**Hand-over after the visit to the police bomb disposal unit**

They want a heavy, radio-controlled bomb disposal robot with an arm. Their light robots can't shift gas bottles or get into a locked car, so an officer still has to walk up. Volume is 10 a year.

**Getting there**
- Doorways 850 mm clear; no more than 600 kg for their van's ramp.
- At least 2.5 km/h, a steady 15 degree ramp, kerbs and short flights of steps, and turning on the spot.
- Two hours of mixed work from 48 V. Their 48 V, 10 A chargers stay.
- Rain and mud, but no wading.

**Arm, working ahead**
- 250 kg within 1.4 m of the arm's mount.
- 50 kg in every pose, up to 30 degrees either side of ahead.
- Reach at least 1.7 m beyond the robot's own front, at 1.1 m height.
- It must also reach to the sides and rear without driving round, with lighter loads.
- The gripper opens 300 mm, presses with at least 600 N at each tip, turns without end, and can break into car doors.

**Tools and sight**
- It carries their disruptor, ready to fire: 4.2 kg, about 730 mm long, body 64 x 36 mm, 24 V release.
- The operator needs views ahead, behind and of the gripper, and one from at least 1.3 m up.

**Safety**
- If power, radio or a supply line fails, the load stays up, the grip stays shut and the robot doesn't roll.
- A stop button on the robot; no single fault may fire the disruptor.

**Who builds it**
We're a plate-working and machining shop for special vehicles. Ten a year pays for no moulds or dies, and the same few fitters build each robot from start to finish.

## Design

## What the loads ask for

I take the robot at 525 kg. A 15 degree ramp needs 525 x 9.81 x sin 15° = 1.33 kN, plus about 0.26 kN of rolling drag.

Two cases size the arm. With 250 kg at 1.4 m, the upright axis sees 3.4 kN m plus about 0.9 for the arm itself. With 50 kg at full stretch, the load is small but hangs 3 m out, which loads the elbows and the footing.

## Six wheels that stand on four

A skid-steered vehicle must scrub its tyres sideways to turn. With friction of 0.7 and the weight shared by two axles 595 mm apart, that takes about 320 N m a side. Three level axles need about 425. On uneven ground they may stand on the outer two alone, which takes about 640 and stalls a 450 N m drive.

So the rear axle sits 15 mm higher. The robot stands on front and middle, or rocks 1.4 degrees onto middle and rear. The third axle still catches it on steps, and small idler wheels fill the gaps between the big ones.

One 1 kW gear motor a side turns the rear axle, and chains lead forward from there. At 65:1 and 3,000 rpm a 360 mm tyre runs 3.1 km/h. The rated 175 N m a side gives 2 x 175 / 0.18 = 1.94 kN. At the peak a chain pulls 450 / 0.063 = 7.1 kN, a third of the 22.2 kN breaking load of 10B-1 chain; its wear is to be tested.

Each axle is a 35 mm stub of 42CrMo4 in its own flanged housing, so left and right need no common line. With 775 kg on the front axle and only the outer tyre touching, the bearing seat sees about 95 MPa.

That outer tyre then carries 775 / 2 = 388 kg. On a mousse insert a tyre of this size bears only 130 kg, so all twelve are filled solid with polyurethane once they are on their rims, and are ordered for 400 kg at walking pace. The rims have no valves, so it goes in through one hole drilled in the tread, and the air leaves by another. The filling adds 1.9 kg a tyre, 23 kg in all.

## Four short sections instead of two long ones

Two links of 1.33 m would give the same reach. Raised 60 degrees, though, the first would put its elbow 2.3 m up. Sections of 960, 585, 708 and 403 mm keep it under 2 m and fold round a door frame. Each joint beyond the shoulder bends 90 degrees down from straight.

An electric shoulder would need 4.6 kN m. On a gear wheel as wide as the 160 mm boom, that is 57 kN on the teeth. A 50 mm cylinder at 160 bar gives 31 kN directly, so the arm is hydraulic.

| Joint | Hardest case | Needed | Available at 160 bar |
|---|---|---|---|
| Shoulder | 250 kg at 1.4 m, boom 38° up | 4.6 kN m | 31.4 kN x 172 mm = 5.4 |
| Shoulder | 50 kg, boom 75° up, rest level | 2.1 | 31.4 kN x 72 mm = 2.3 |
| Elbow | 50 kg, straight and level | 1.8 | 25.4 kN x 80 mm = 2.0 |
| Second elbow | same | 1.1 | 20.1 kN x 80 mm = 1.6 |
| Wrist | same | 0.5 | 12.9 kN x 72 mm = 0.9 |

The needs include my estimate of the arm's own weight. Each elbow and wrist cylinder lies inside the section before its joint and pushes below the pin. Stub trunnions leave the middle of each hinge free for hoses.

The sections are boxes of 4 mm S355 with screwed belly covers. The shoulder cylinder needs the boom's belly open, which makes the boom soft in twist. A 114 mm cross tube and a web stiffen it behind the covers.

## Turning the arm on a thin hull

A crossed roller ring carries the tower. Under 4.3 kN m the hardest-pulled of its twelve inner M8 screws sees 4 x 4.3 / (12 x 0.139) = 10 kN, well below its preload of about 25 kN. The deck is 25 mm plate, rebated to 15 over the hull sides, so that the ring's seat stays flat.

On a street with 5 degrees of camber the load asks for 4.3 x sin 5° = 0.37 kN m. The 150 W gear motor gives 0.52 through a 17:85 gear pair. Oil and current pass through a rotary union with a slip ring in the hollow axis.

## Jaws that turn without end

Hoses to a turning gripper would wind up. Here the spindle is itself the jaws' cylinder, and oil enters through a fixed sleeve round it. A 60 N m gear motor turns it.

The piston pulls 9.4 kN at 100 bar, which gives 1.3 kN at each tip when shut and more as the jaws open. At full opening each link leaf pulls 8.1 kN, so links, pins and fingers are 42CrMo4. The fingers are stacks of cut plate with narrow tips, teeth and barbs.

## What falls when something fails

Every arm cylinder has holding valves, and the jaws have one in the spindle wall, beyond hoses and rotary seals. The drive motors have spring brakes. The stop button drops the main contactor and the supply of valves and firing line, while the cameras stay on. Four switches in series must close to fire, and at rest the release is shorted.

## Making ten a year

Plate and sheet are cut, folded and welded, so most pieces are flat with simple bends. The hull sides are machined before welding. Arm sections are reamed in line afterwards, because welding moves the holes. Shafts, housings and sleeve are turned; valve blocks are milled from bar.

Bought in are motors, gearboxes, bearings, chains, cylinders, valves, power pack, union, cameras, tyres and electronics. Four 12 V, 55 Ah lead batteries lie low in the hull.

## Lines, assembly and service

Most of the arm's hoses and cables run inside it, tied to bridges under each back. The gripper's two hoses leave the third section and loop free to the fixed sleeve. In the arm the firing line has a screened cable of its own. The valve electronics sit in a sealed box that is wired on the bench.

The fitters weld the hull, then add axles and chains, batteries and electronics, wheels, nose, rear deck and mast. The slewing deck goes on as a unit, followed by the tower and the arm from the shoulder outward. Covers close last. A hatch in the left side reaches the union and its plugs with the wheels on. To change batteries, the electronics tray comes out.

## Check against the brief

Three changes asked for below (brakes, load hook, shoulder cylinder) are still missing from the model that follows, and all three hold up its release.

- **Doorway 850 mm:** met, 757 mm over the hub bolts.
- **600 kg:** the budget is 473 kg, and my own estimate is nearer 525. Met on either figure; to be weighed.
- **2.5 km/h and 15 degree ramp:** met, 3.1 km/h, and 1.94 kN against 1.6.
- **Turning on the spot:** 320 of 450 N m, for seconds at a time; to be tested. **Kerbs and steps:** to be tested; the belly is only 60 mm up, so the step heights and pitches that it clears must first be worked out.
- **Two hours:** 2.6 kWh allows about 1 kW on average; to be tested. **48 V, 10 A charging:** met, through a 16 A inlet and a 15 A fuse.
- **Rain and mud:** to be tested. The fan-cooled hull sheds rain and drains, but isn't watertight.
- **250 kg at 1.4 m:** not yet met. The joints hold it on paper with the boom no steeper than about 40 degrees and the last two sections pointing down; above that the shoulder's lever shrinks. Less 10% for friction the shoulder keeps 5.4 x 0.9 = 4.9 kN m against 4.6, a thin margin that the arm's weighing must confirm and that the bigger cylinder below would widen. Shut on something thin, the jaws press 2 x 1.3 = 2.6 kN and would need friction of 0.94 to hold 2.45 kN, so the gripper yoke needs a hook that bears such loads and that the operator can hitch by radio control; its place is to be worked out. The front tyres, rated 400 kg each, see 388 kg where only the outer ones touch, a margin that the robot's weighing must confirm. The jaws' hold and the filled tyres are to be tested.
- **50 kg in every pose ahead:** not yet met. With the boom steep only about 8% is left for friction, and seals and pins usually take 10%. A shoulder cylinder of 55 mm bore gives 38 kN x 72 mm x 0.9 = 2.5 kN m against 2.1, but moves more slowly and loads its rod, pins and tubes harder, which is to be worked out. The elbow keeps only 25.4 kN x 80 mm x 0.9 = 1.83 kN m against 1.8, so the arm's estimated weight must be checked on the scales; both joints are to be tested. Tipping isn't shown yet for this load at full stretch 30 degrees off ahead, nor for 250 kg ahead; it must be worked out from the weighed masses.
- **Reach 1.7 m:** met, 1.97 m beyond the front tyres.
- **Sides and rear:** met with lighter loads. The tower turns 205 degrees each way, but astern the boom must rise over the head of the lowered mast. Tipping limits 40 kg to about 1.1 m abeam and 1.6 m astern. At full stretch abeam only empty jaws are safe, so the controller is to weigh the load and stop the arm once the centre of mass is 85% of the way to the tyres; that needs a test.
- **Gripper:** 300 mm met, 302 at the tips; 600 N met from about 47 bar; endless turning met. No sensor reads the opening, so the operator judges pressure by camera. Car doors: to be tested.
- **Disruptor:** met, in two clamps with 64 x 36 mm seats on the third section, with a cable to its 24 V release.
- **Views:** met; nose, rear and gripper each have a camera, and the mast camera rises to 1.5 m.
- **Holding on failure:** met for load and grip. Spring brakes hold the wheels; the slope on which they do so is to be tested. The weak spot is the rear chain: if it breaks while the rear tyres hang clear, that side loses drive and brake. Each middle axle therefore needs a spring brake of its own that holds its side on the 15 degree ramp; its size and the room for it are to be worked out.
- **Stop button and firing faults:** both built in; fault tests to be done.
- **Ten a year without moulds or dies:** met. Cost is not costed.

design.py (build123d, millimetres) builds the pieces and their assembly, and ends with product, the parts list, where each made piece names the folder of its shop programs. Its other words: bodies: what moves as one, the first standing still; joins: how the copies of a body hold; joints: a tree, each at 0 in the pose drawn; stops: copies that meet at the end of a range; loops: pins that close a linkage; couples: gears, screws, belts and cables; rolls: how it runs on the floor; order: each copy with the way it comes from, and how far; show: about six seconds of the product at work; along: threaded on before the wire is fixed; carries: the load of its use; yearly: how many are made in a year; spec: the ratings, loads, sizes and flows of such a product; drives: what moves each axis; tools: tool points with their payload; harnesses: wires and cables with their ends, holds and runs, cut to length. Part 1 of 6:

FILE: design.py
"""Six-wheel bomb disposal robot with a slewing tower and a hydraulic arm of four sections. Forward is -y, its left is +x."""

import math
from collections import namedtuple
from contextlib import contextmanager

from build123d import *


# ---------------------------------------------------------------- sizes

RIGHT, LEFT = SIDES = (-1, 1)
PITCH = {3: 0.5, 4: 0.7, 5: 0.8, 6: 1, 8: 1.25, 10: 1.5, 12: 1.75}  # ISO coarse threads
CLEARANCE = {3: 3.4, 4: 4.5, 5: 5.5, 6: 6.6, 8: 9, 10: 11, 12: 13.5}  # ISO 273, medium
RUNNING, SLIDING = 0.06, 0.03  # what comes off a shaft that turns, or is pushed in
CUT_PLAY = 0.5  # on each side, between cut or welded plates
PRESSING = 0.02  # what a bearing's seat is tighter than its ring
LEAD_IN, CENTRE_HOLE, LARGE_WASHER_T = 0.5, 3, 5
EDGE_BREAK = 0.3  # chamfer on the open edges of plates too large to tumble; they are drawn square

# Hull. Fans blow filtered air through it, so it sheds rain and drains but is not watertight
HULL_HALF, HULL_END, BELLY_Z, DECK_Z = 220, 760, 60, 490
SIDE_T, FLOOR_T, DECK_T, SKIN_T, TRIM_T = 10, 6, 15, 4, 2
INNER_HALF, FLOOR_Z, UNDER_DECK = HULL_HALF - SIDE_T, BELLY_Z + FLOOR_T, DECK_Z - DECK_T
CHIN, BROW_Z, NOSE_SLOPE, NOSE_L = 70, 332.5, 12.6, 701
CHIN_Z = BELLY_Z + CHIN
DECK_FRONT, DECK_REAR = -75, 515
FOAM_T, FOAM_GAP = 3, 2  # tape in the deck's cross joints and round the batteries
DECK_EDGES = (DECK_FRONT + FOAM_GAP / 2, DECK_REAR - FOAM_GAP)
RECESS_HALF, RECESS_FLOOR, RECESS_ROOF, RECESS_BACK = 128, 102, 243, -630
FAN_X, FAN_Z, FAN, FAN_T, FAN_HOLES, GRILLE = 173, 178, 70, 25, 61.5, 77
LAMP_X, LAMP_DOWN, LAMP_D, LAMP_H, LAMP_STUD = 167, 132, 38, 36, 18
BAR_W, BAR_T, LEDGE, LEDGE_L, LEDGE_HOLES = 20, 10, 20, 220, 176
RAIL_L, RAIL_H, RAIL_T = 330, 50, 8
NAME_L, NAME_W = 350, 68
HATCH_W, HATCH_H, HATCH_COVER, HATCH_SEAL_T, DRAIN_D, DRAINS_Y = 230, 120, (390, 164, 2), 1, 9, (-650, 420)
HATCH_CORNER, HATCH_COVER_CORNER = 50, 73  # cut off over the rear tyre, so that a key reaches every screw with the wheels on
FENCE_H, FENCE_T, FENCE_HOLE, FENCE_HOLES_X, POST, LATCH_Y, LATCH_EYE = 53, 3, 8, (120, 190), 16, 545, 13

# Wheels. The rear axle stands higher than the other two: the robot rocks on its middle axle, and skid-steers on two axles only
TYRE_R, TYRE_W, TREAD, TREAD_PAIRS, TYRE_X, REAR_LIFT = 180, 72, 7, 22, (265, 340), 15
RIM_D, RIM_W, RIM_FLANGE, DISC_T, DISC_HOLE, DISC_CIRCLE, RIM_LAND, RIM_CIRCLE = 264, 64, 6, 20, 32, 108, 14, 194
RIM_SEAT, BEAD_GRIP = 227.8, 1.2  # ETRTO 9 inch bead seat, and what the tyre's beads are smaller
HUB_D, HUB_FLANGE, HUB_FLANGE_T, DRIVE_PIN, DRIVE_PIN_L, DRIVE_CIRCLE = 52, 84, 10, 10, 80, 66
IDLER_R, IDLER_RIM, IDLER_W, IDLER_X, IDLER_Y, IDLER_Z, IDLER_PIN = 115, 176, 52, 271, 298, 143, 25
AXLE_D, COLLAR_D, KEY_W, KEY_H, KEY_SINK, KEYWAY_TOP = 35, 45, 10, 8, 5, 20.8  # DIN 6885 key
HUB_PLAY = 0.09  # H8/e8: rims and hub slide on by hand, and the end bolt clamps them
# Sprockets and gearbox sit on a spline JIS D 2001 35 x 26 x 1.25: 26 MPa on the shortest hub's flanks at the rated torque, 68 at the peak
SPLINE_MODULE, SPLINE_TEETH, SPLINE_ANGLE, SPLINE_SHIFT = 1.25, 26, 20, 0.8
SPLINE_D = AXLE_D - 0.2 * SPLINE_MODULE
RUN_OUT_D, RUN_OUT_L, RUN_OUT_R = 31.2, 12, 2  # the hob cuts deeper than the standard's root, and runs out in a rounded neck
WHEEL_BEARING = (35, 72, 17)  # 6207
HOUSING_IN, BEARING_OUT, SEAL_ROOM, HOUSING_D, HOUSING_FLANGE, HOUSING_FLANGE_T, HOUSING_CIRCLE = 168, 243, 10, 88, 130, 10, 108
AXLE_CLIP = (30, 62.6, 2.5, 25.8)  # DIN 6799 size 30: groove, outside, thickness, mouth
CHAIN_PITCH, CHAIN_LINKS, ROLLER_D, CHAIN_H, TEETH = 15.875, 100, 10.16, 14.7, 25  # ISO 606 10B-1
SPROCKET_T, SPROCKET_L, SPROCKET_OD, SHIM_T, END_WASHER_T = 9, 30, 133.6, 2.5, 5
GEARBOX_W, GEARBOX_L, GEARBOX_FOOT, WHEEL_MOTOR_D, WHEEL_MOTOR_L, WHEEL_MOTOR_DROP = 76, 130, 113, 96, 250, 45
TORQUE_ARM_T, TORQUE_EYE, TORQUE_BUSH, TORQUE_BUSH_L = 10, 92, 25, 20
TENSIONER_D, TENSIONER_Y, TENSIONER_TRAVEL, SHOE_BORE, SHOE_T, SHOE_H, SHOE_L = 32, 195, 40, 20, 20, 32, 70
WHEELBASE = (CHAIN_LINKS - TEETH) / 2 * CHAIN_PITCH
CHAIN_R = CHAIN_PITCH / 2 / math.sin(math.pi / TEETH)
REAR_RISE = math.degrees(math.asin(REAR_LIFT / WHEELBASE))
SEATS = [HOUSING_IN - SHIM_T - k * SPROCKET_L for k in range(3)]  # outer faces of the two sprockets and the gearbox's sleeve
# The rear axle has no front sprocket: its housing reaches in by that much, and carries the bearing close to the pull of chain and gearbox
SHIM_SEATS = {"Axle": SEATS[0], "Rear axle": SEATS[1]}
BEARING_IN = {name: seat + SHIM_T for name, seat in SHIM_SEATS.items()}
CHAIN_X = {"front": SEATS[0] - SPROCKET_T / 2, "rear": SEATS[1] - SPROCKET_T / 2}
SHOE_SEAT = {name: INNER_HALF - x - SHOE_T / 2 for name, x in CHAIN_X.items()}

# Slewing drive
TOWER_Y = 305
RING_BORE, RING_OD, RING_W, RING_INNER_CIRCLE, RING_OUTER_CIRCLE, RING_SEAT = 115, 240, 28, 139, 217, 3
MODULE, WHEEL_TEETH, PINION_TEETH, GEAR_W, BACKLASH, GEAR_Z = 3, 85, 17, 25, 0.15, 421
NECK_D, NECK_PILOT, UNION_D, UNION_BODY, UNION_FLANGE_T, MOUNT_D, MOUNT_LIP = 165, 90, 72, 96, 10, 12, 2
SLEW_PLATE_Z, SLEW_PLATE_T, SLEW_MOTOR_D, SLEW_PILOT, SLEW_SHAFT = 405, 12, 105, 60, 25
PINION_KEY, PINION_KEY_SINK, PINION_KEYWAY = (8, 7, 45), 4, 15.8  # DIN 6885: 75 MPa on the flank at the rated torque, 115 at the peak
PINION_HUB, PINION_BELOW, PINION_L, PINION_WASHER_T = 42, 10, 50, 4
NECK_SEAL, DECK_HOLE, COAMING_D, COAMING_H = (190, 13), 200, 232, 5  # a DIN 3760 seal in a collar that stands proud of the deck
DECK_BELLY, BELLY_GAP, SLEW_POST_D, POST_POCKET, PINION_POCKET = 10, 2, 24, 26, 42  # how far the deck reaches down between the sides, and what it clears there
RING_TOP, NECK_PILOT_L = UNDER_DECK + RING_SEAT, 8
PINION_Y = TOWER_Y - MODULE * (WHEEL_TEETH + PINION_TEETH) / 2

# Tower
TOWER_HALF, BASE_Z, BASE_T, CREASE_Z, WAIST_Z, LIP_Z = 142, 497, 15, 545, 870, 925
FRONT_LEAN, SIDE_LEAN, REAR_LEAN = 14.5, 8, 2.5
CHEEK_X, CHEEK_T, FRONT_T, COVER_T, FRAME_T, KEY_PLATE_T = 81, 8, 3, 2, 6, 8
EAR_FRONT, EAR_REAR, EAR_TAB, EAR_TAB_Z, EAR_TOP = 298, 430, 474, 1130, 1182
NOTCH_W, NOTCH_DEEP, FLANK_L = 78, 130, 326
GIRDER_FRONT, GIRDER_L, GIRDER_H, GIRDER_T = 250, 296, 52, 20
REEL_D, REEL_W, REEL_CORE, REEL_FLANGE, REEL_PIN, COIL_D = 134, 78, 60, 6, 16, 112
TOWER_FRONT, BASE_TOP = TOWER_Y - TOWER_HALF, BASE_Z + BASE_T

# Arm: each section from pin to pin, its width, its depth under the pins, its rise as drawn, and where its belly edge starts and ends
Section = namedtuple("Section", "name length width depth rise heel toe")
BOOM = Section("Boom", 960, 160, 138, 38.2, 22, 968)
DIPPER = Section("Dipper", 585, 150, 130, 18.4, 30, 445)
FOREARM = Section("Forearm", 708, 140, 125, -32, 30, 568)
WRIST = Section("Wrist", 403, 130, 110, -90, 30, 403)
SECTIONS = (BOOM, DIPPER, FOREARM, WRIST)
SHOULDER_Y, SHOULDER_Z, SHOULDER_RANGE, FOLD = 390, 1152, (-25, 75), 90
PLATE_T, BELLY_T, BELLY_FLANGE, BACK, BACK_LIP, BACK_SHORT, EAR_R, DOUBLER_T = 4, 4, 32, 25, 18, 24, 27, 6
PIN_D, CAP_D, CAP_T, CAP_CIRCLE = 25, 54, 5, 39
PLUG_WELD, PLUG_WELD_R, PLUG_WELD_STEP, WRIST_VENT = 14, 60, 30, 325
BUSH_OD, BUSH_L, BUSH_FLANGE, BUSH_FLANGE_T, BOSS_D, BOSS_SPIGOT, BOSS_L, BOSS_SUNK = 28, 20, 35, 1.5, 40, 36, 20, 1
BRIDGE_W, BRIDGE_H, LOW_BRIDGE_H, BRIDGE_T, BRIDGE_FROM_PIN, TIE_RAIL_W, FIRST_LANE, LANE = 116, 30, 20, 2, 135, 22, 11, 8  # an M12 plug passes under each
BAND, BOOM_BELLY, DIPPER_BELLY, FOREARM_BELLY, WRIST_BELLY = (345, 480), (481, 824), (118, 440), (118, 560), (108, 355)
RIB_X, RIB_W, RIB_T = 35, 10, 5
# Behind its covers the boom is closed by a welded torsion tube (EN 10219) and web: the rated slewing torque twists it 0.6 degrees
TORSION_D, TORSION_WALL, TORSION_AT, BOOM_WEB_DROP, BOOM_WEB_END, BOOM_WEB_MOUTH, KEY_WAY_IN = 114.3, 5, (413, -72), 96, 655, 80, 14
BELLY_PIN, BELLY_PIN_L, BELLY_PINS_AT, BELLY_ROW = 6, 10, (520, 811), 22  # spring pins keep the shear off the screws of the boom's cover
STUD_D, STUD_L, STUD_FLANGE, STUD_FLANGE_T, STUD_X, STUD_FROM_BRIDGE, RING_LUG_T = 5, 12, 12, 3, 50, 75, 1  # earth studs

# Cylinders: bore, rod, tube, length of the barrel from its pin, where its holding valve starts
Ram = namedtuple("Ram", "name bore rod tube barrel valve")
SHOULDER_RAM = Ram("Shoulder", 50, 30, 58, 440, 50)  # right out, the rod buckles at 118 kN: 4.1 times its load with 50 kg, 3.8 times the relief valve's
ELBOW_RAM = Ram("Elbow", 45, 22, 53, 268, 130)
SECOND_RAM = Ram("Second elbow", 40, 20, 48, 268, 130)
WRIST_RAM = Ram("Wrist", 32, 18, 40, 248, 110)
SHOULDER_FOOT, SHOULDER_LUG = (385, 550), (245, -36)  # y and z in the tower; along and above the boom's line
RAM_DROP, RAM_SPAN, LUG = 60, {ELBOW_RAM: 385, SECOND_RAM: 385, WRIST_RAM: 355}, {ELBOW_RAM: 85, SECOND_RAM: 85, WRIST_RAM: 75}
EYE_D, EYE_W, RAM_NECK, RAM_BASE, RAM_PISTON = 44, 30, 24, 36, 25
# Each eye is pinned between two lugs on a cross tube: the lug's thickness, the tube and its distance from the pin, the way in for the pin
LUG_T, BEAM_D, LUG_REACH, LUG_SADDLE, PIN_WAY = 12, 42.4, 45, 31, 28
BEAM_WALL = {BOOM: 4, DIPPER: 3.2, FOREARM: 2.6, WRIST: 2.6}  # EN 10219 tubes, for 210 MPa at the relief pressure
FOOT_TURN, LUG_TURN = 190, {BOOM: 10, DIPPER: 60, FOREARM: 60, WRIST: 60}  # from the section's line to the tube
FORK_HALF = EYE_W / 2 + CUT_PLAY
OIL_BAR, JAW_BAR, MAST_BAR = 160, 100, 20  # the relief valve, the top setting of the jaws' reducer, and the mast's reducer

# Disruptor and the fittings on the forearm's right side
GUN_OUT, GUN_DROP, GUN_W, GUN_H, CLAMP_T, CLAMP_H, CLAMP_OUT, CLAMPS = 95, 50, 36, 64, 40, 104, 125, (128, 450)
HOSE_BLOCK, HOSE_BLOCK_AT, GUARD_RAIL = (110, 42, 45), 440, (320, 20, 16)

# Roll unit and gripper; heights count from the wrist's end face toward its pin
ROLL_DROP, ROLL_D, BLOCK_T, COLLAR_L, ROLL_FLANGE, ROLL_FLANGE_T, ROLL_CIRCLE = 45, 88, 45, 50, 116, 10, 102
ROLL_BEARING, ROLL_SEAT, SPIGOT_D, ROLL_MOTOR_D, ROLL_MOTOR_H, ROLL_SHAFT, CROSS_PIN, CROSS_PIN_H, DOG_SHOULDER = (30, 62, 16), -18, 78, 62, 96, 16, 6, 76, 6.5  # 7206
BARREL_D, BARREL_END, BARREL_TOP, JAW_BORE, JAW_ROD, BORE_TOP = 70, -165, -22, 40, 20, -40
JAW_STROKE, JAW_SHUT, JAW_SPARE = 75, 2.05, 4  # from the piston as drawn: to full open, to where the tips meet, to the end of its bore
PORT_H, UNION_SEALS, GLAND_L, GLAND_PILOT, GLAND_FLANGE, PISTON_L = (-64, -144), (-33, -121, -158), 20, 4, 44, 18
SPOT_FACE, SPOT_DEEP, RELIEF_W, RELIEF_DEEP, RELIEF_RAMP, GLIDE_W = 17, 1, 10, 1, 3.5, 2.2  # the sleeve's ports and its rotary seals
LOCK_D, LOCK_L, LOCK_FEED_H, LOCK_PILOT_H = 8, 42, -134, -112  # the jaws' holding valve
EYE_OFF, EYE_BEND, EYE_TILT, BRACKET_T = 160, 132, 20, 3  # the gripper camera behind the roll axis, and its bracket
CORD, GROOVE_W, GROOVE_DEEP, ROD_SEAL = 3, 4, 2.45, (28, 6)  # ISO 3601 O-ring grooves and ISO 5597 seal housing
YOKE_H, YOKE_DEEP, YOKE_CIRCLE, FINGER_X, JAW_PIN = 32, 66, 53, 70, 12
CLEVIS_W, CLEVIS_TOP, CLEVIS_PIN_H, KNUCKLE, FINGER_L, TIP_GAP = 40, -203, -237, (-48, -156), 302, 15
BLADE_T, CORE_T, LINK_T, LINK_W, SIDE_PLAY = 8, 20, 4.8, 24, 0.2
CLEVIS_SLOT, CLEVIS_THROAT = CORE_T, 16
# Four leaves lie on the clevis pin: the outer two pull the right finger and the inner two the left, so that no couple turns the piston
LEAVES = {side: [k * (LINK_T + SIDE_PLAY / 2) - LINK_T / 2 for k in (-rank, rank)] for side, rank in zip(SIDES, (1.5, 0.5))}
FINGER_T, FINGER_H = 2 * BLADE_T + CORE_T, BARREL_END - YOKE_H / 2
LINK_L = math.hypot(FINGER_X + KNUCKLE[0], FINGER_H + KNUCKLE[1] - CLEVIS_PIN_H)

# Mast and cameras: base diameter and height, width over the yoke, height of the tilt axis, head diameter and width
MAST_X, MAST_Y, MAST_D, MAST_BORE, MAST_FOOT, MAST_TOP, MAST_LIFT = -166, 785, 36, 28, 330, 1155, 400
POLE_OFF, POLE_D, POLE_FOOT, STRAPS_Z, STRAP_T, SADDLES_Z, SADDLE_T = 52, 16, 235, (650, 1018), 12, (345, 435), 20  # the pole's foot stays in the lower strap at full lift
WIPER_D, WIPER_L = 21, 18
HEAD_Z, HEAD_T, HEAD_OFF, HOOD_D, HOOD_H, HOOD_T, WEB_T = 1210, 6, (66, -172), 125, 50, 3, 10
Camera = namedtuple("Camera", "name base_d base_h width axis head_d head_w")
NOSE_CAMERA, MAST_CAMERA = Camera("Nose camera", 72, 34, 80, 97, 56, 48), Camera("Mast camera", 100, 48, 92, 112, 84, 62)

# Hydraulics and electrics
VALVE_PITCH, VALVE_W, VALVE_L, VALVE_H, GALLERY_OFF, WORK_OFF, GALLERY_Z, WORK_Z = 30, 24, 90, 28, 9, 7.5, 10, 24
MANIFOLD, SUPPLY_BLOCK, PORT_FACE, MANIFOLD_LIFT, NIPPLE_D, NIPPLE_L, NIPPLE_GROOVE = (152, 90, 34), (170, 80, 50), 50, 12, 9.5, 6, 7.1
NIPPLE_SEAT, NIPPLE_PILOT = 8, 9.2  # depth and drill of the nipples' reamed seats; H7/d9 leaves under 0.1 behind their O-rings
ACCUMULATOR_STUD, BLEED_D, BLEED_SEAT = (18, 1.5, 12), 10, 27  # ISO 9974 M18 x 1.5; M10 x 1
BATTERY, BATTERY_Y, TERMINAL, TERMINAL_H, CRADLE_T, HOLD_DOWN_T, BATTERY_GAP = (138, 229, 208), -315, (45, 85), 6, 10, 8, 0.4
CRADLE_W, CRADLE_L = [2 * (size + FOAM_GAP) + BATTERY_GAP for size in BATTERY[:2]]
TRAY, TRAY_Y, TRAY_Z = (416, 350, 5), -325, 308
CABLE_RAILS_Y, CABLE_RAIL_Z, CABLE_RAIL_H, CABLE_RAIL_T, RAIL_LANE, GLAND_Y, GROMMET_D, CABLE_D = (-560, -20, 462), 284, 32, 3, 12, 552, 18, 4.6
DRIVE, DRIVE_Y, DRIVE_Z, POWER_SOCKET, CHANNEL_AMPS = (190, 100, 50), 80, 404, 40, 40
MAIN_BOARD, VALVE_BOARD, BOARD_T, BOARD_INSET, STANDOFF_H = (160, 100), (140, 110), 1.6, 5, 6
BOX, BOX_WALL, BOX_FLOOR, GASKET_T, GASKET_GAP = (226, 144, 32), 8, 6, 1.5, 1.2
THIN_D, ROLL_CABLE_D, TURRET_CABLE_D, HOSE_D, LOOM_D, WRIST_LOOM_D = 4, 6.9, 8.8, 6, 14, 12
# Panel sockets: the IEC 61076 plug that each takes and its pins, its thread in the wall, and the width of its hexagon
Socket = namedtuple("Socket", "plug pins d pitch flats")
SOCKETS = {"Sensor socket": Socket(8, 3, 10, 0.75, 12), "Release socket": Socket(8, 4, 10, 0.75, 12), "Signal socket": Socket(8, 5, 10, 0.75, 12),
           "Roll socket": Socket(12, 8, 16, 1.5, 18), "Turret socket": Socket(17, 10, 20, 1.5, 24)}
SOCKET_H, VALVE_GLAND, VALVE_GLAND_CIRCLE, VIDEO_STUB, CONTACT_WASHER_T = 8, 20, 10, 24, 1

# ---------------------------------------------------------------- places

X, Y, Z = Vector(1, 0, 0), Vector(0, 1, 0), Vector(0, 0, 1)
FLIP = Rot(180, 0, 0)
ABOVE, BELOW = (Align.CENTER, Align.CENTER, Align.MIN), (Align.CENTER, Align.CENTER, Align.MAX)


def sin(degrees):
    return math.sin(math.radians(degrees))


def cos(degrees):
    return math.cos(math.radians(degrees))


def tan(degrees):
    return math.tan(math.radians(degrees))


def at(origin, z=Z, x=None):
    """A place, by its origin and the ways of its own z and x."""
    return Plane(origin, x_dir=x or (Y if abs(Vector(z).X) > 0.9 else X), z_dir=z).location


def spot(place, x=0, y=0, z=0):
    return (place * Pos(x, y, z)).position


def way(place, direction=Z):
    return spot(place, *direction) - place.position


def ring(diameter, count, start=0):
    return [(diameter / 2 * cos(start + 360 * k / count), diameter / 2 * sin(start + 360 * k / count)) for k in range(count)]


def corners(length, width):
    return [(i * length / 2, j * width / 2) for i in SIDES for j in SIDES]


def on(place, spots, z=0):
    """Places on a piece's level z that look up."""
    return [place * Pos(x, y, z) for x, y in spots]


def under(place, spots, z=0):
    return [p * FLIP for p in on(place, spots, z)]


def flanks(place, spots, half):
    """Places that look outward on both sides of an arm section."""
    return on(place, spots, half) + under(place, spots, -half)


def walls(spots, half=HULL_HALF):
    """Places that look outward on both sides of the hull, by y and z."""
    return [at((s * half, y, z), X * s) for s in SIDES for y, z in spots]


def upright(inner, thickness, y=0, z=0):
    """The right and the left place of a plate that stands fore and aft."""
    return [at((x, y, z), X) for x in (-inner - thickness, inner)]


# Hull
HULL_SIDES = upright(INNER_HALF, SIDE_T)
PROFILE = at((0, 0, 0), X)  # for sheets that are folded to the side view
NOSE = Pos(0, DECK_FRONT, DECK_Z - SKIN_T) * Rot(NOSE_SLOPE, 0, 0)
FACE = at((0, -HULL_END, 0), -Y)
CHIN_FACE = at((0, -HULL_END, CHIN_Z), (0, -1, -1))
NOSE_BARS = [FACE * Pos(0, 283, -SKIN_T - BAR_T), CHIN_FACE * Pos(0, -72, -SKIN_T - BAR_T)]
NOSE_RAILS = [NOSE * p for p in upright(INNER_HALF - CUT_PLAY - RAIL_T, RAIL_T, -265, -RAIL_H / 2)]
LOCK_PLATES = [NOSE * p for p in walls([(-168, -37)])]
GRILLES = on(FACE, [(s * FAN_X, FAN_Z) for s in SIDES])
FANS = [p * Pos(0, 0, -SKIN_T) * FLIP for p in GRILLES]
LAMPS = on(NOSE, [(s * LAMP_X, -LAMP_DOWN) for s in SIDES], SKIN_T)
NOSE_CAMERA_AT = Pos(0, -686, RECESS_FLOOR)
RANGER = Pos(-94, -738, RECESS_ROOF)
RECESS_GROMMETS = [at((x, RECESS_BACK, z), -Y) for x, z in ((0, RECESS_FLOOR + 27), (RANGER.position.X, RECESS_ROOF - 26))]
HOOKS = [Pos(s * 62, -712, RECESS_FLOOR) for s in SIDES]
DECK = Pos(0, TOWER_Y, UNDER_DECK)
REAR_DECK_L = HULL_END - DECK_REAR
REAR_DECK = Pos(0, DECK_REAR + REAR_DECK_L / 2, UNDER_DECK)
TRAY_AT = Pos(0, TRAY_Y, TRAY_Z)
LEDGES = [p for base in (TRAY_AT, REAR_DECK) for p in on(base, [(s * (INNER_HALF - LEDGE / 2), 0) for s in SIDES], -LEDGE)]
POST_SPAN = (2 * (HULL_HALF - FENCE_T) - POST, REAR_DECK_L - 2 * FENCE_T - POST)
FENCE_POSTS = on(REAR_DECK, corners(*POST_SPAN), DECK_T)
FENCE_SIDES = walls([(REAR_DECK.position.Y, DECK_Z + FENCE_H / 2)], HULL_HALF - FENCE_T)
FENCE_ENDS = [at(spot(REAR_DECK, 0, s * (REAR_DECK_L / 2 - FENCE_T), DECK_T + FENCE_H / 2), Y * s) for s in SIDES]
LATCHES = [at(p.position, way(p), Z.cross(way(p))) for p in walls([(LATCH_Y, 458)])]
ISOLATOR = at((HULL_HALF, -320, 350), X)
INLET = at((HULL_HALF, -150, 338), X)
NAME_Y, NAME_Z = 333, 408
HATCH = at((HULL_HALF, NAME_Y, 390), X)
HATCH_WAY = HATCH * Pos(32, 0)

# Wheels: each axle's z points outward from the middle of the hull, its x to the keyway
AXLE_SPOTS = {"front": (-WHEELBASE, TYRE_R), "middle": (0, TYRE_R), "rear": (WHEELBASE * cos(REAR_RISE), TYRE_R + REAR_LIFT)}
AXLES = {(s, name): at((0, y, z), X * s, Z if name == "middle" else -Z) for s in SIDES for name, (y, z) in AXLE_SPOTS.items()}
GEARBOXES = {s: Pos(s * (SEATS[2] - GEARBOX_W / 2), *AXLE_SPOTS["rear"]) for s in SIDES}
TORQUE_ARMS = {s: p * Pos(0, 0, -GEARBOX_FOOT - TORQUE_ARM_T) for s, p in GEARBOXES.items()}
TORQUE_BUSHES = {s: Pos(p.position.X, p.position.Y - TORQUE_EYE, FLOOR_Z) for s, p in GEARBOXES.items()}
IDLERS = walls([(k * IDLER_Y, IDLER_Z) for k in SIDES])
CHAIN_LINES = {"front": at((0, 0, TYRE_R), -X, -Y), "rear": at((0, 0, TYRE_R), X) * Rot(0, 0, REAR_RISE)}
TENSIONERS = {name: [at(spot(line, TENSIONER_Y, CHAIN_R - CHAIN_H / 2 - SHOE_H / 2) + X * s * INNER_HALF, X * -s, way(line, Y)) for s in SIDES] for name, line in CHAIN_LINES.items()}
TENSIONER_PLATES = [p * Pos(0, 0, -SIDE_T) * FLIP for places in TENSIONERS.values() for p in places]

# Slewing drive and tower
SLEW_RING = Pos(0, TOWER_Y, RING_TOP) * FLIP
NECK = Pos(0, TOWER_Y, RING_TOP)
SLEW_WHEEL = Pos(0, TOWER_Y, GEAR_Z) * Rot(0, 0, -90)
PINION = Pos(0, PINION_Y, GEAR_Z) * Rot(0, 0, -90)
SLEW_PLATE = Pos(0, TOWER_Y, SLEW_PLATE_Z)
SLEW_MOTOR = Pos(0, PINION_Y, SLEW_PLATE_Z)
SLEW_POST_SPOTS = [(s * x, y) for s in SIDES for x, y in ((95, -140), (120, 100))]
SLEW_POSTS = on(SLEW_PLATE, SLEW_POST_SPOTS, SLEW_PLATE_T)
TOWER_BASE = Pos(0, TOWER_Y, BASE_Z)
CHEEKS = upright(CHEEK_X, CHEEK_T)
FRONT_SLOPE = at((0, TOWER_FRONT, CREASE_Z), (0, -cos(FRONT_LEAN), sin(FRONT_LEAN)))
FLANKS = {s: at((s * TOWER_HALF, TOWER_Y, CREASE_Z), (s * cos(SIDE_LEAN), 0, sin(SIDE_LEAN)), Y * s) for s in SIDES}
FRAMES = [FLANKS[RIGHT] * Pos(0, 0, -COVER_T) * Rot(0, 180, 0), FLANKS[LEFT] * Pos(0, 0, -COVER_T - FRAME_T)]
FLANK_COVER = at((0, TOWER_Y, CREASE_Z), -Y)
REAR_COVER = at((0, EAR_REAR, WAIST_Z), (0, cos(REAR_LEAN), sin(REAR_LEAN)))
TIE_PLATE = at((0, EAR_REAR, 1010), Y)
REEL = FLANKS[LEFT] * Pos(-10, 248)
KEY_PLATE = FLANKS[RIGHT] * Pos(45, 76)
VALVE_BOX = at((-CHEEK_X, 355, 790), X, Z)
BOX_LID = VALVE_BOX * Pos(0, 0, BOX[2] + GASKET_GAP)
VALVE_BOARD_AT = VALVE_BOX * Pos(0, 0, BOX_FLOOR + STANDOFF_H)
# The box's sockets and its one gland: which kind, in its lower or its upper wall, and where along it; a socket spanner fits over each
BOX_PORTS = {name: (piece, VALVE_BOX * at((s * BOX[0] / 2, y, (BOX_FLOOR + BOX[2]) / 2), X * s, Z)) for name, piece, s, y in (
    ("turret", "Turret socket", -1, -44), ("shoulder", "Signal socket", -1, -15), ("valves", "Valve gland", -1, 14), ("arming", "Sensor socket", -1, 44), ("release", "Release socket", 1, -52),
    ("video", "Signal socket", 1, -32), ("roll", "Roll socket", 1, -10), ("elbow", "Sensor socket", 1, 12), ("second elbow", "Sensor socket", 1, 32), ("wrist", "Sensor socket", 1, 52))}
MANIFOLD_AT = Pos(0, TOWER_Y - 17, BASE_TOP + MANIFOLD_LIFT)
MANIFOLD_FEEDS, MANIFOLD_FEET = [(s * VALVE_PITCH / 2, s * GALLERY_OFF) for s in SIDES], [(s * x, y) for s in SIDES for x, y in ((54, 23), (1.5 * VALVE_PITCH, -28))]
STATIONS = {name: (k - 2) * VALVE_PITCH for k, name in enumerate(("jaws", "elbow", "shoulder", "second elbow", "wrist"))}
VALVES = on(MANIFOLD_AT, [(x, 0) for x in STATIONS.values()], MANIFOLD[2])
VALVE_KINDS = {"Jaw valve": VALVES[:1], "Valve": VALVES[1:]}

# Arm: each section's x runs from its own pin to the next, its y to its back and its z to the robot's right
ARM, pin = {}, Vector(0, SHOULDER_Y, SHOULDER_Z)
for link in SECTIONS:
    ARM[link] = at(pin, -X, (0, -cos(link.rise), sin(link.rise)))
    pin = spot(ARM[link], link.length)
Hinge = namedtuple("Hinge", "name on link ram foot lug range ear")
HINGES = [Hinge("shoulder", "tower", BOOM, SHOULDER_RAM, Vector(0, *SHOULDER_FOOT), SHOULDER_LUG, [a - BOOM.rise for a in SHOULDER_RANGE], CHEEK_X + 2 * CHEEK_T)]
for name, parent, link, ram in zip(("elbow", "second elbow", "wrist"), SECTIONS, SECTIONS[1:], (ELBOW_RAM, SECOND_RAM, WRIST_RAM)):
    bent = parent.rise - link.rise
    HINGES.append(Hinge(name, parent.name.lower(), link, ram, spot(ARM[parent], parent.length - RAM_SPAN[ram], -RAM_DROP), (LUG[ram], -LUG[ram]), [bent - FOLD, bent], parent.width / 2 + DOUBLER_T))


def ram_length(hinge, angle):
    return (spot(ARM[hinge.link] * Rot(0, 0, angle), *hinge.lug) - hinge.foot).length


CLOSED = {h.ram: math.floor(ram_length(h, h.range[0])) for h in HINGES}
STROKE = {h.ram: math.ceil(ram_length(h, h.range[1])) - CLOSED[h.ram] for h in HINGES}
TRUNNIONS = {h.link: flanks(ARM[h.link], [(0, 0)], h.ear) for h in HINGES}
CHEEK_OF = {link: on(ARM[link], [(0, 0)], link.width / 2 - PLATE_T) + on(ARM[link], [(0, 0)], -link.width / 2) for link in SECTIONS}
DOUBLERS = {link: [ARM[link] * Pos(link.length, 0, z) for z in (link.width / 2, -link.width / 2 - DOUBLER_T)] for link in SECTIONS[:3]}
# The forks of each section, at their pins: x points to the cross tube, y to the open side that the set screws are reached from
FORKS = {h.link: {"lug": ARM[h.link] * Pos(*h.lug) * Rot(0, 0, LUG_TURN[h.link]) * FLIP} for h in HINGES}
for link, hinge in zip(SECTIONS, HINGES[1:]):
    FORKS[link]["foot"] = ARM[link] * Pos(link.length - RAM_SPAN[hinge.ram], -RAM_DROP) * Rot(0, 0, FOOT_TURN)
TOWER_FORK = at(HINGES[0].foot, X, -Z)
BELLIES = {link: ARM[link] * at((0, -link.depth, 0), X, -Z) for link in SECTIONS}
BELLY_HOOK = ARM[DIPPER] * at((250, -DIPPER.depth, -40), -Y, Z)
BELLY_PINS = flanks(ARM[BOOM], [(u, BELLY_ROW - BOOM.depth) for u in BELLY_PINS_AT], BOOM.width / 2)
BOOM_WEB = ARM[BOOM] * at((0, -BOOM_WEB_DROP - PLATE_T, 0), Y)
NAME_PLATES = [walls([(NAME_Y, NAME_Z)], HULL_HALF + k * (HATCH_SEAL_T + HATCH_COVER[2]))[k] for k in range(2)] + flanks(ARM[BOOM], [(530, -70)], BOOM.width / 2)
TOOL_SIDE = ARM[FOREARM] * Pos(0, 0, FOREARM.width / 2)
GUN = TOOL_SIDE * Pos(0, -GUN_DROP, GUN_OUT)
GUN_CLAMPS = [TOOL_SIDE * at((u + CLAMP_T, -GUN_DROP, 0), -X, Z) for u in CLAMPS]
SIGHT = TOOL_SIDE * at((CLAMPS[1] + CLAMP_T / 2, CLAMP_H / 2 - GUN_DROP, 72), Y)
HOSE_BLOCK_PLACE = TOOL_SIDE * Pos(HOSE_BLOCK_AT, -7)
GUARD_RAIL_AT = TOOL_SIDE * Pos(HOSE_BLOCK_AT - (HOSE_BLOCK[0] + GUARD_RAIL[0]) / 2, 3)
BULKHEAD = ARM[FOREARM] * Pos(530, -30, -FOREARM.width / 2) * FLIP
TOOL_GLANDS = {"release": TOOL_SIDE * Pos(240, -80), "sight": TOOL_SIDE * Pos(290, -22)}
VIDEO_BOX = ARM[WRIST] * Pos(245, -25, -WRIST.width / 2) * FLIP
VIDEO_GUARD = VIDEO_BOX * Rot(90, 0, 0)
EARTH_STUDS = {"hull": at((INNER_HALF, -525, 335), -X), "tower": TIE_PLATE * Pos(STUD_X, STUD_FROM_BRIDGE) * FLIP,
               **{link.name.lower(): ARM[link] * at((BRIDGE_FROM_PIN + STUD_FROM_BRIDGE, BACK - PLATE_T, -STUD_X), -Y) for link in SECTIONS}}

# Roll unit and gripper
ROLL = ARM[WRIST] * at((WRIST.length, -ROLL_DROP, 0), -X, -Z)
ROLL_TOP = BLOCK_T + ROLL_FLANGE_T
NUT_SEAT = ROLL_TOP - 3
ROLL_MOTOR = ROLL * Pos(0, 0, ROLL_MOTOR_H) * FLIP
YOKE = ROLL * at((0, 0, FINGER_H), -Y)
CLEVIS = ROLL * at((0, 0, CLEVIS_PIN_H), -Y)
FINGERS = {s: ROLL * at((s * FINGER_X, 0, FINGER_H), Y * -s, X * s) for s in SIDES}
*JAW_PORTS, JAW_VENT = [ROLL * at((s * (ROLL_D / 2 - SPOT_DEEP), 0, h), X * s, Z) for s, h in (*zip(SIDES, PORT_H), (RIGHT, PORT_H[1]))]
JAW_LOCK = Pos(0, YOKE_CIRCLE / 2, BARREL_END) * FLIP
CAMERA_BRACKET = ROLL * at((0, 0, 0), X)
GRIPPER_CAMERA = ROLL * Pos(0, EYE_BEND) * Rot(-EYE_TILT, 0, 0) * Pos(0, EYE_OFF - EYE_BEND, -BRACKET_T) * FLIP

# Mast and rear deck
MAST, HEAD = Pos(MAST_X, MAST_Y, MAST_FOOT), Pos(MAST_X, MAST_Y, HEAD_Z)
MAST_CAMERA_AT = HEAD * Pos(*HEAD_OFF) * Rot(0, 180, 0)
HEAD_LEAD = Rot(0, 0, 140) * at((MAST_CAMERA.base_d / 2, 0, -18), X)
HOOD_GROMMET = HEAD_LEAD * Pos(0, 0, (HOOD_D - MAST_CAMERA.base_d) / 2)
HEAD_WEB = HEAD * at((0, 0, 0), Vector(*HEAD_OFF).cross(Z), (*HEAD_OFF, 0))
REAR_CAMERA = HEAD * Pos(-POLE_OFF, 48)
STRAPS = [Pos(MAST_X, MAST_Y, z) for z in STRAPS_Z]
SADDLES = [Pos(MAST_X, MAST_Y, z) * Rot(0, 0, a) for a in (180, 0) for z in SADDLES_Z]
SUPPLY = Pos(-100, 668, DECK_Z) * Rot(0, 0, 180)
SUPPLY_STATION, SUPPLY_FEED, SUPPLY_FEET = 50, -62, [(-40, -36), (25, -36), (-30, 22), (25, 22)]
SUPPLY_PORTS = {"filler": (74, GALLERY_OFF), "sensor": (24, -GALLERY_OFF), "P": (-4, -GALLERY_OFF), "T": (6, GALLERY_OFF), "accumulator": (-56, -GALLERY_OFF)}
MAST_VALVE = SUPPLY * Pos(SUPPLY_STATION, 0, SUPPLY_BLOCK[2])
BLEED_VALVE = SUPPLY * at((-16, SUPPLY_BLOCK[1] - PORT_FACE, GALLERY_Z), Y)
PACK, PACK_FEEDS = Pos(spot(SUPPLY, SUPPLY_FEED, 0, -DECK_T)), [(0, s * GALLERY_OFF) for s in SIDES]
STOP_BOX = Pos(95, 690, DECK_Z)
AERIAL = Pos(170, 715, DECK_Z)
HOSE_GLANDS = {name: Pos(x, GLAND_Y, DECK_Z) for name, x in (("T", 25), ("P", 60))}
GLANDS = {name: Pos(x, GLAND_Y, DECK_Z) for name, x in (("mast sensor", -134), ("mast valve", -112), ("pressure", -86), ("stop", 113), ("mast", 142), ("aerial", 170))}

# Inside the hull
CRADLE = Pos(0, BATTERY_Y, FLOOR_Z)
BATTERIES = [CRADLE * Pos(x, y) * Rot(0, 0, 0 if x > 0 else 180) for x, y in corners(BATTERY[0] + BATTERY_GAP, BATTERY[1] + BATTERY_GAP)]
HOLD_DOWN = CRADLE * Pos(0, 0, BATTERY[2])
STAY_SPOTS = [(0, s * (BATTERY[1] + 14)) for s in SIDES]
CABLE_RAILS = [at((0, y, CABLE_RAIL_Z), -Y) for y in CABLE_RAILS_Y]
DRIVES = {s: at((s * INNER_HALF, DRIVE_Y, DRIVE_Z), X * -s) for s in SIDES}
MAIN_BOARD_AT = TRAY_AT * Pos(-105, -5, TRAY[2] + STANDOFF_H)
# Units on the tray: place, size, and the distance between the screws of their feet
Unit = namedtuple("Unit", "place size feet")
RADIO = Unit(TRAY_AT * Pos(-115, 133, TRAY[2]), (140, 80, 36), 156)
CONVERTER = Unit(TRAY_AT * Pos(100, -130, TRAY[2]), (120, 70, 34), 136)
CONTACTOR = Unit(TRAY_AT * Pos(50, 15, TRAY[2]), (50, 56, 58), 66)
FUSE = Unit(TRAY_AT * Pos(150, 115, TRAY[2]), (30, 70, 24), 46)
CONTROL_FUSE = FUSE._replace(place=TRAY_AT * Pos(125, -45, TRAY[2]) * Rot(0, 0, 90))
BUS = Unit(TRAY_AT * Pos(45, 140, TRAY[2]), (110, 60, 20), 126)
INCLINOMETER = Unit(TRAY_AT * Pos(-58, -140, TRAY[2]) * Rot(0, 0, 90), (36, 36, 16), 48)
TRAY_UNITS = {"Radio": RADIO, "Converter": CONVERTER, "Contactor": CONTACTOR, "Main fuse": FUSE, "Control fuse": CONTROL_FUSE, "Bus bar": BUS, "Inclinometer": INCLINOMETER}

# ---------------------------------------------------------------- screws

# Screws to M6 are stainless A2-70, larger ones plated 10.9. All go in with threadlocker, and so does the clevis on its rod.
# A row: standard, diameter, length, the thickness that it passes before its thread, and where its heads bear
Screws = namedtuple("Screws", "kind d length grip places")
CAP, BUTTON, SUNK, HEX, GRUB = "ISO4762", "ISO7380", "ISO10642", "ISO4017", "ISO4026"


def each(places, spots, z=0):
    return [q for p in places for q in on(p, spots, z)]


def pair(span):
    return [(s * span / 2, 0) for s in SIDES]


def board_holes(size):
    return corners(size[0] - 2 * BOARD_INSET, size[1] - 2 * BOARD_INSET)


CENTRE = [(0, 0)]
FRONT_SCREWS = Screws(BUTTON, 6, 12, SKIN_T, each(NOSE_BARS, pair(114) + pair(342), BAR_T + SKIN_T))
LOCK_SCREWS = Screws(BUTTON, 6, 20, SIDE_T + FENCE_T, each(LOCK_PLATES, pair(80), FENCE_T))
NOSE_SCREWS = Screws(BUTTON, 6, 20, SIDE_T, [NOSE * p for p in walls([(-400, -37)])])
FAN_SCREWS = Screws(BUTTON, 4, 16, SKIN_T + TRIM_T, each(GRILLES, corners(FAN_HOLES, FAN_HOLES), TRIM_T))
NOSE_CAMERA_SCREWS = Screws(SUNK, 3, 10, SKIN_T, under(NOSE_CAMERA_AT, pair(50), -SKIN_T))
RANGER_SCREWS = Screws(CAP, 3, 10, SKIN_T, on(RANGER, pair(34), SKIN_T))
DECK_SCREWS = Screws(BUTTON, 5, 25, DECK_T, [Pos(s * (HULL_HALF - SIDE_T / 2), -44 + 66 * k, DECK_Z) for s in SIDES for k in range(9)])
LEDGE_SPOTS = [(0, s * LEDGE_HOLES / 2) for s in SIDES]
TRAY_SCREWS = Screws(BUTTON, 6, 12, TRAY[2], each(LEDGES[:2], LEDGE_SPOTS, LEDGE + TRAY[2]))
REAR_DECK_SCREWS = Screws(CAP, 6, 30, DECK_T, each(LEDGES[2:], LEDGE_SPOTS, LEDGE + DECK_T))
FENCE_SIDE_SCREWS = Screws(BUTTON, 5, 10, FENCE_T, each(FENCE_SIDES, corners(POST_SPAN[1], 26), FENCE_T))
FENCE_END_SCREWS = Screws(BUTTON, 5, 10, FENCE_T, each(FENCE_ENDS, pair(POST_SPAN[0]), FENCE_T))
LATCH_SCREWS = Screws(BUTTON, 4, 8, 2, each(LATCHES, pair(22), 2))
HULL_NAME_SCREWS = Screws(BUTTON, 4, 10, TRIM_T, each(NAME_PLATES[:2], pair(NAME_L - 24), TRIM_T))
HATCH_SPOTS = [(x, 72) for x in (-146, -14, 52, 180)] + [(x, -72) for x in (-146, -61, 24, 108)] + [(180, 0)]
HATCH_SCREWS = Screws(BUTTON, 5, 10, HATCH_SEAL_T + HATCH_COVER[2], on(HATCH, HATCH_SPOTS, HATCH_SEAL_T + HATCH_COVER[2]))
BOOM_NAME_SCREWS = Screws(BUTTON, 4, 6, TRIM_T, each(NAME_PLATES[2:], pair(NAME_L - 24), TRIM_T))
DRIVE_SCREWS = {s: Screws(SUNK, 5, 16, SIDE_T, under(p, [(x, k * 39) for x in (-83, 0, 83) for k in SIDES], -SIDE_T)) for s, p in DRIVES.items()}
CABLE_RAIL_SCREWS = Screws(SUNK, 5, 20, SIDE_T + CUT_PLAY + CABLE_RAIL_T, walls([(y, CABLE_RAIL_Z + 9) for y in CABLE_RAILS_Y]))
HOUSING_SCREWS = {key: Screws(CAP, 10, 20, HOUSING_FLANGE_T, on(p, ring(HOUSING_CIRCLE, 4, 45), HULL_HALF + HOUSING_FLANGE_T)) for key, p in AXLES.items()}
GEARBOX_SCREWS = {s: Screws(SUNK, 8, 25, TORQUE_ARM_T, under(p, corners(48, 100))) for s, p in TORQUE_ARMS.items()}
TORQUE_SCREWS = {s: Screws(BUTTON, 10, 40, FLOOR_T + TORQUE_BUSH_L, under(p, CENTRE, -FLOOR_T)) for s, p in TORQUE_BUSHES.items()}
TENSIONER_SCREWS = Screws(BUTTON, 10, 30, SIDE_T + TRIM_T, each(TENSIONER_PLATES, CENTRE, TRIM_T))
RIM_SCREWS = Screws(BUTTON, 5, 8, 0, under(Pos(), ring(RIM_CIRCLE, 8, 22.5), -RIM_LAND))
RING_SCREWS = Screws(CAP, 8, 30, RING_W - 9, on(SLEW_RING, ring(RING_OUTER_CIRCLE, 12), RING_W - 9))
TOWER_SCREWS = Screws(CAP, 8, 45, BASE_TOP - RING_TOP, on(TOWER_BASE, ring(RING_INNER_CIRCLE, 12), BASE_T))
GEAR_SCREWS = Screws(CAP, 8, 30, 17, under(SLEW_WHEEL, ring(RING_INNER_CIRCLE, 6), 12))
POST_TOP_SCREWS = Screws(SUNK, 8, 30, DECK_T, on(DECK, SLEW_POST_SPOTS, DECK_T))
POST_FOOT_SCREWS = Screws(CAP, 8, 25, SLEW_PLATE_T, under(SLEW_PLATE, SLEW_POST_SPOTS))
SLEW_MOTOR_SCREWS = Screws(SUNK, 8, 25, SLEW_PLATE_T, on(SLEW_MOTOR, ring(85, 4, 45), SLEW_PLATE_T))
UNION_SCREWS = Screws(CAP, 6, 25, UNION_FLANGE_T + 2 * MOUNT_LIP, under(SLEW_PLATE, corners(116, 70), -UNION_FLANGE_T - 2 * MOUNT_LIP))
ROTOR_SCREWS = Screws(SUNK, 6, 50, MANIFOLD[2], on(MANIFOLD_AT, [(s * 27, 24) for s in SIDES], MANIFOLD[2]))
FRAME_SPOTS = [(y, up) for up in range(55, 320, 64) for y in (15 - TOWER_HALF + up * tan(FRONT_LEAN), 128 - up * tan(REAR_LEAN))]
FLANK_SCREWS = {s: Screws(BUTTON, 5, 8, COVER_T, on(p, [(s * y, up) for y, up in FRAME_SPOTS])) for s, p in FLANKS.items()}
SKIRT_SCREWS = Screws(BUTTON, 5, 10, COVER_T, walls([(TOWER_Y + k * 126, BASE_Z + BASE_T / 2) for k in SIDES], TOWER_HALF))

REAR_COVER_SCREWS = Screws(BUTTON, 4, 8, COVER_T, on(REAR_COVER, [(s * (CHEEK_X + CHEEK_T / 2), down) for s in SIDES for down in (25, 180, 335)], COVER_T))
KEY_PLATE_SCREWS = Screws(BUTTON, 4, 8, COVER_T, under(KEY_PLATE, pair(60), -COVER_T))
MANIFOLD_SCREWS = Screws(SUNK, 5, 55, MANIFOLD[2] + MANIFOLD_LIFT, on(MANIFOLD_AT, MANIFOLD_FEET, MANIFOLD[2]))
VALVE_SPOTS = [(8, 14), (-8, 14), (0, -16)]
VALVE_SCREWS = Screws(CAP, 3, 35, VALVE_H, each(VALVES, VALVE_SPOTS, VALVE_H))
MAST_VALVE_SCREWS = Screws(CAP, 3, 35, VALVE_H, on(MAST_VALVE, VALVE_SPOTS, VALVE_H))
TRUNNION_SCREWS = {}
for hinge, parent in zip(HINGES, (BOOM, *SECTIONS)):
    TRUNNIONS[hinge.link] = [at(p.position, way(p), way(ARM[parent], -X)) for p in TRUNNIONS[hinge.link]]
    TRUNNION_SCREWS[hinge.link] = Screws(SUNK, 5, 10, CAP_T, each(TRUNNIONS[hinge.link], ring(CAP_CIRCLE, 3), CAP_T))
BELLY_STATIONS = {BOOM_BELLY: (545, 628, 711, 794), DIPPER_BELLY: (178, 260, 342, 424), FOREARM_BELLY: (190, 300, 410, 520), WRIST_BELLY: (140, 225, 310)}
BELLY_OF = {BOOM_BELLY: BOOM, DIPPER_BELLY: DIPPER, FOREARM_BELLY: FOREARM, WRIST_BELLY: WRIST}
BELLY_SCREWS = {span: Screws(BUTTON, 4, 10, PLATE_T, flanks(ARM[link], [(u, BELLY_ROW - link.depth) for u in BELLY_STATIONS[span]], link.width / 2)) for span, link in BELLY_OF.items()}
BAND_SCREWS = Screws(BUTTON, 4, 8, FENCE_T, flanks(ARM[BOOM], [(u, 18 - BOOM.depth) for u in (BAND[0] + 20, BAND[1] - 20)], BOOM.width / 2 + CUT_PLAY + FENCE_T))
GUN_SEAT_SCREWS = Screws(CAP, 6, 80, 68 + PLATE_T, [p * at((68, v, CLAMP_T / 2), X) for p in GUN_CLAMPS for v in (-14, 6)])
GUN_CAP_SCREWS = Screws(CAP, 6, 40, CLAMP_OUT - GUN_OUT, [p * at((CLAMP_OUT, s * 41, CLAMP_T / 2), X) for p in GUN_CLAMPS for s in SIDES])
SIGHT_SCREWS = Screws(CAP, 3, 10, 4, on(SIGHT, [(s * 13, s * 16) for s in SIDES], 4))
HOSE_BLOCK_SCREWS = Screws(SUNK, 4, 50, HOSE_BLOCK[2], on(HOSE_BLOCK_PLACE, [(-42, 11), (0, 11)], HOSE_BLOCK[2]))
GUARD_RAIL_SCREWS = Screws(SUNK, 4, 20, GUARD_RAIL[2], on(GUARD_RAIL_AT, pair(250), GUARD_RAIL[2]))
VIDEO_BOX_SCREWS = Screws(CAP, 3, 35, 30, on(VIDEO_BOX, pair(80), 30))
VIDEO_GUARD_SCREWS = Screws(BUTTON, 4, 6, TRIM_T, on(VIDEO_BOX, pair(216), TRIM_T))
BLOCK_STATIONS = (WRIST.length - 34, WRIST.length - 12)
BLOCK_SIDE_SCREWS = Screws(BUTTON, 6, 12, PLATE_T, flanks(ARM[WRIST], [(u, v) for u in BLOCK_STATIONS for v in (-86, -12)], WRIST.width / 2))
BLOCK_BACK_SCREWS = Screws(BUTTON, 6, 12, PLATE_T, [ARM[WRIST] * at((u, BACK, s * 48), Y) for u in BLOCK_STATIONS for s in SIDES])
ROLL_SCREWS = Screws(CAP, 6, 30, ROLL_FLANGE_T + 8, on(ROLL, ring(ROLL_CIRCLE, 4), ROLL_TOP + 8))
ROLL_MOTOR_SCREWS = Screws(CAP, 5, 16, 8, on(ROLL_MOTOR, ring(46, 4, 45), 8))
SLEEVE_SCREWS = Screws(None, 6, 8, 0, [ROLL * at((0, s * (SPIGOT_D / 2 + DOG_SHOULDER), -26), Y * s) for s in SIDES])
BRACKET_SCREWS = Screws(BUTTON, 4, 12, BRACKET_T, under(ROLL, [(s * 10, 56) for s in SIDES], -BRACKET_T))
YOKE_SCREWS = Screws(CAP, 6, 35, YOKE_H - 7, under(ROLL, ring(YOKE_CIRCLE, 6), BARREL_END - YOKE_H + 7))
FINGER_SPOTS = [(4, -70), (-13, -129), (-43, -213)]
FINGER_SCREWS = {s: Screws(SUNK, 5, 35, BLADE_T + CORE_T, on(p, FINGER_SPOTS, FINGER_T / 2)) for s, p in FINGERS.items()}
SADDLE_SCREWS = Screws(CAP, 6, 40, 26, [at((MAST_X + s * 27, 2 * MAST_Y - HULL_END, z + SADDLE_T / 2), Y) for z in SADDLES_Z for s in SIDES])
STRAP_SCREWS = Screws(GRUB, 6, 8, 0, [p * at((MAST_D / 2 + 8, 0, STRAP_T / 2), X) for p in STRAPS])
HEAD_SCREW = Screws(BUTTON, 8, 20, HEAD_T, on(HEAD, CENTRE, HEAD_T))
POLE_SCREW = Screws(SUNK, 8, 50, HEAD_T + 28, on(HEAD, [(-POLE_OFF, 0)], HEAD_T + 28))
MAST_CAMERA_SCREWS = Screws(SUNK, 5, 16, HEAD_T, under(MAST_CAMERA_AT, ring(70, 3), -HEAD_T))
REAR_CAMERA_SCREWS = Screws(SUNK, 3, 10, HEAD_T, on(REAR_CAMERA, pair(18), HEAD_T))
SUPPLY_SCREWS = Screws(CAP, 6, 60, SUPPLY_BLOCK[2], on(SUPPLY, SUPPLY_FEET, SUPPLY_BLOCK[2]))
PACK_SCREWS = Screws(SUNK, 8, 30, DECK_T, on(PACK, [(0, -55), (0, 55), (80, -55), (80, 55)], DECK_T))
STOP_BOX_SCREWS = Screws(BUTTON, 4, 16, 5, on(STOP_BOX, [(0, s * 42) for s in SIDES], 5))
AERIAL_SCREWS = Screws(BUTTON, 4, 16, 5, on(AERIAL, [(0, s * 20) for s in SIDES], 5))
UNIT_SCREWS = Screws(BUTTON, 4, 8, 3, [p for unit in TRAY_UNITS.values() for p in on(unit.place, pair(unit.feet), 3)])
MAIN_BOARD_SCREWS = Screws(CAP, 3, 6, BOARD_T, on(MAIN_BOARD_AT, board_holes(MAIN_BOARD), BOARD_T))
VALVE_BOARD_SCREWS = Screws(CAP, 3, 6, BOARD_T, on(VALVE_BOARD_AT, board_holes(VALVE_BOARD), BOARD_T))
BOX_SCREWS = Screws(BUTTON, 5, 16, CHEEK_T + CONTACT_WASHER_T, under(VALVE_BOX, [(x, s * 32) for x in (-85, 30) for s in SIDES], -CHEEK_T - CONTACT_WASHER_T))
LID_SCREWS = Screws(CAP, 3, 10, TRIM_T + GASKET_GAP, on(BOX_LID, [(x, s * (BOX[1] - BOX_WALL) / 2) for x in (-102, -34, 34, 102) for s in SIDES], TRIM_T))
# They shut the tapped holes that take accessories
SIDE_BLANKING_SCREWS = Screws(BUTTON, 5, 8, 0, walls([(630, 385), (520, 335)])[:2])
BLANKING_SCREWS = {"hull": Screws(BUTTON, 5, 8, 0, [Pos(k * 160, DECK_FRONT + 16, DECK_Z) for k in (-1, 0, 1)]),
                   "boom": Screws(BUTTON, 4, 6, 0, flanks(ARM[BOOM], [(290, -116), (247, -6)], BOOM.width / 2)),
                   "forearm": Screws(BUTTON, 4, 6, 0, [ARM[FOREARM] * at((u, BACK, s * 55), Y) for u in (475, 525, 630) for s in SIDES]),
                   "wrist": Screws(BUTTON, 4, 6, 0, on(ARM[WRIST], [(237, -51), (263, -61), (263, -41)], WRIST.width / 2)),
                   "gripper": Screws(BUTTON, 6, 12, 0, on(YOKE, [(38, -3)], YOKE_DEEP / 2)), "mast": Screws(BUTTON, 4, 6, 0, on(HEAD_WEB, [(82, -37)], WEB_T / 2))}
MAIN_STANDOFFS = Screws(None, 3, 6, 0, on(MAIN_BOARD_AT, board_holes(MAIN_BOARD), -STANDOFF_H))
VALVE_STANDOFFS = Screws(None, 3, 6, 0, on(VALVE_BOARD_AT, board_holes(VALVE_BOARD), -STANDOFF_H))

# ---------------------------------------------------------------- features


def outline(*points):
    """A polygon; a third number rounds that corner."""
    if sum(a[0] * b[1] - b[0] * a[1] for a, b in zip(points, points[1:] + points[:1])) < 0:
        points = points[::-1]
    with BuildSketch(mode=Mode.PRIVATE) as sketch:
        Polygon(*[p[:2] for p in points], align=None)
        for p in points:
            if len(p) > 2:
                fillet(sketch.vertices().sort_by_distance((*p[:2], 0))[0], p[2])
    return sketch.sketch


def folded(path, thickness, radius):
    """The section of a folded sheet. The path runs along one face, with the metal on its left; radius is the inner one."""
    points = [Vector(*p) for p in path]
    normals = [Z.cross(b - a).normalized() for a, b in zip(points, points[1:])]
    near, far = [], []
    for p, before, after in zip(points, normals[:1] + normals, normals + normals[-1:]):
        q, turn = p + (before + after) * (thickness / (1 + before.dot(after))), before.cross(after).Z
        radii = [(), ()] if abs(turn) < 1e-9 else [(radius + thickness,), (radius,)][::1 if turn > 0 else -1]
        near.append((p.X, p.Y, *radii[0]))
        far.append((q.X, q.Y, *radii[1]))
    return outline(*near, *far[::-1])


def turned(steps, bores=None, start=0, edge=LEAD_IN):
    """Half the section of a round piece along z: each step and bore is a diameter and the z at which it ends. Outer corners get a lead-in."""
    def stairs(rows):
        return [(d / 2, z) for (d, end), begin in zip(rows, [start] + [row[1] for row in rows]) for z in (begin, end)]

    points, section = [Vector(*p) for p in stairs(steps) + stairs(bores or [(0, steps[-1][1])])[::-1]], []
    for a, p, b in zip(points[-1:] + points, points, points[1:] + points[:1]):
        broken = edge and p.X > 0 and (p - a).cross(b - p).Z > 0
        section += [p + (q - p).normalized() * edge for q in (a, b)] if broken else [p]
    return Plane.XZ * outline(*[(p.X, p.Y) for p in section])


def tangent(centre, point, side):
    """Where a straight edge from the point meets an ear."""
    dx, dy = point[0] - centre[0], point[1] - centre[1]
    angle = math.atan2(dy, dx) + side * math.acos(EAR_R / math.hypot(dx, dy))
    return centre[0] + EAR_R * math.cos(angle), centre[1] + EAR_R * math.sin(angle)


def spur(teeth, module=MODULE, pressure=20, shift=0, backlash=BACKLASH, tip=None, root=None):
    """An involute wheel or spline, with a tooth on +x."""
    pitch = module * teeth / 2
    base, tip, root = pitch * cos(pressure), tip or pitch + (shift + 1) * module, root or pitch + (shift - 1.25) * module
    thick = module * (math.pi / 2 + 2 * shift * tan(pressure)) - backlash
    first = max(base, root)

    def flank(r, middle, side):
        roll = math.acos(base / max(r, base))
        angle = middle + side * (thick / (2 * pitch) + tan(pressure) - math.radians(pressure) - math.tan(roll) + roll)
        return Vector(r * math.cos(angle), r * math.sin(angle))

    edges = []
    for k in range(teeth):
        middle, following = 2 * math.pi * k / teeth, 2 * math.pi * (k + 1) / teeth
        for side in SIDES:
            edges.append(Edge.make_three_point_arc(*[flank(r, middle, side) for r in (first, (first + tip) / 2, tip)]))
            if root < first:
                edges.append(Edge.make_line(flank(root, middle, side), flank(first, middle, side)))
        edges += [Edge.make_line(flank(tip, middle, -1), flank(tip, middle, 1)), Edge.make_line(flank(root, middle, 1), flank(root, following, -1))]
    return Face(Wire(edges))


def bore(places, diameter, depth):
    with Locations(*places):
        Cylinder(diameter / 2, depth, align=BELOW, mode=Mode.SUBTRACT)
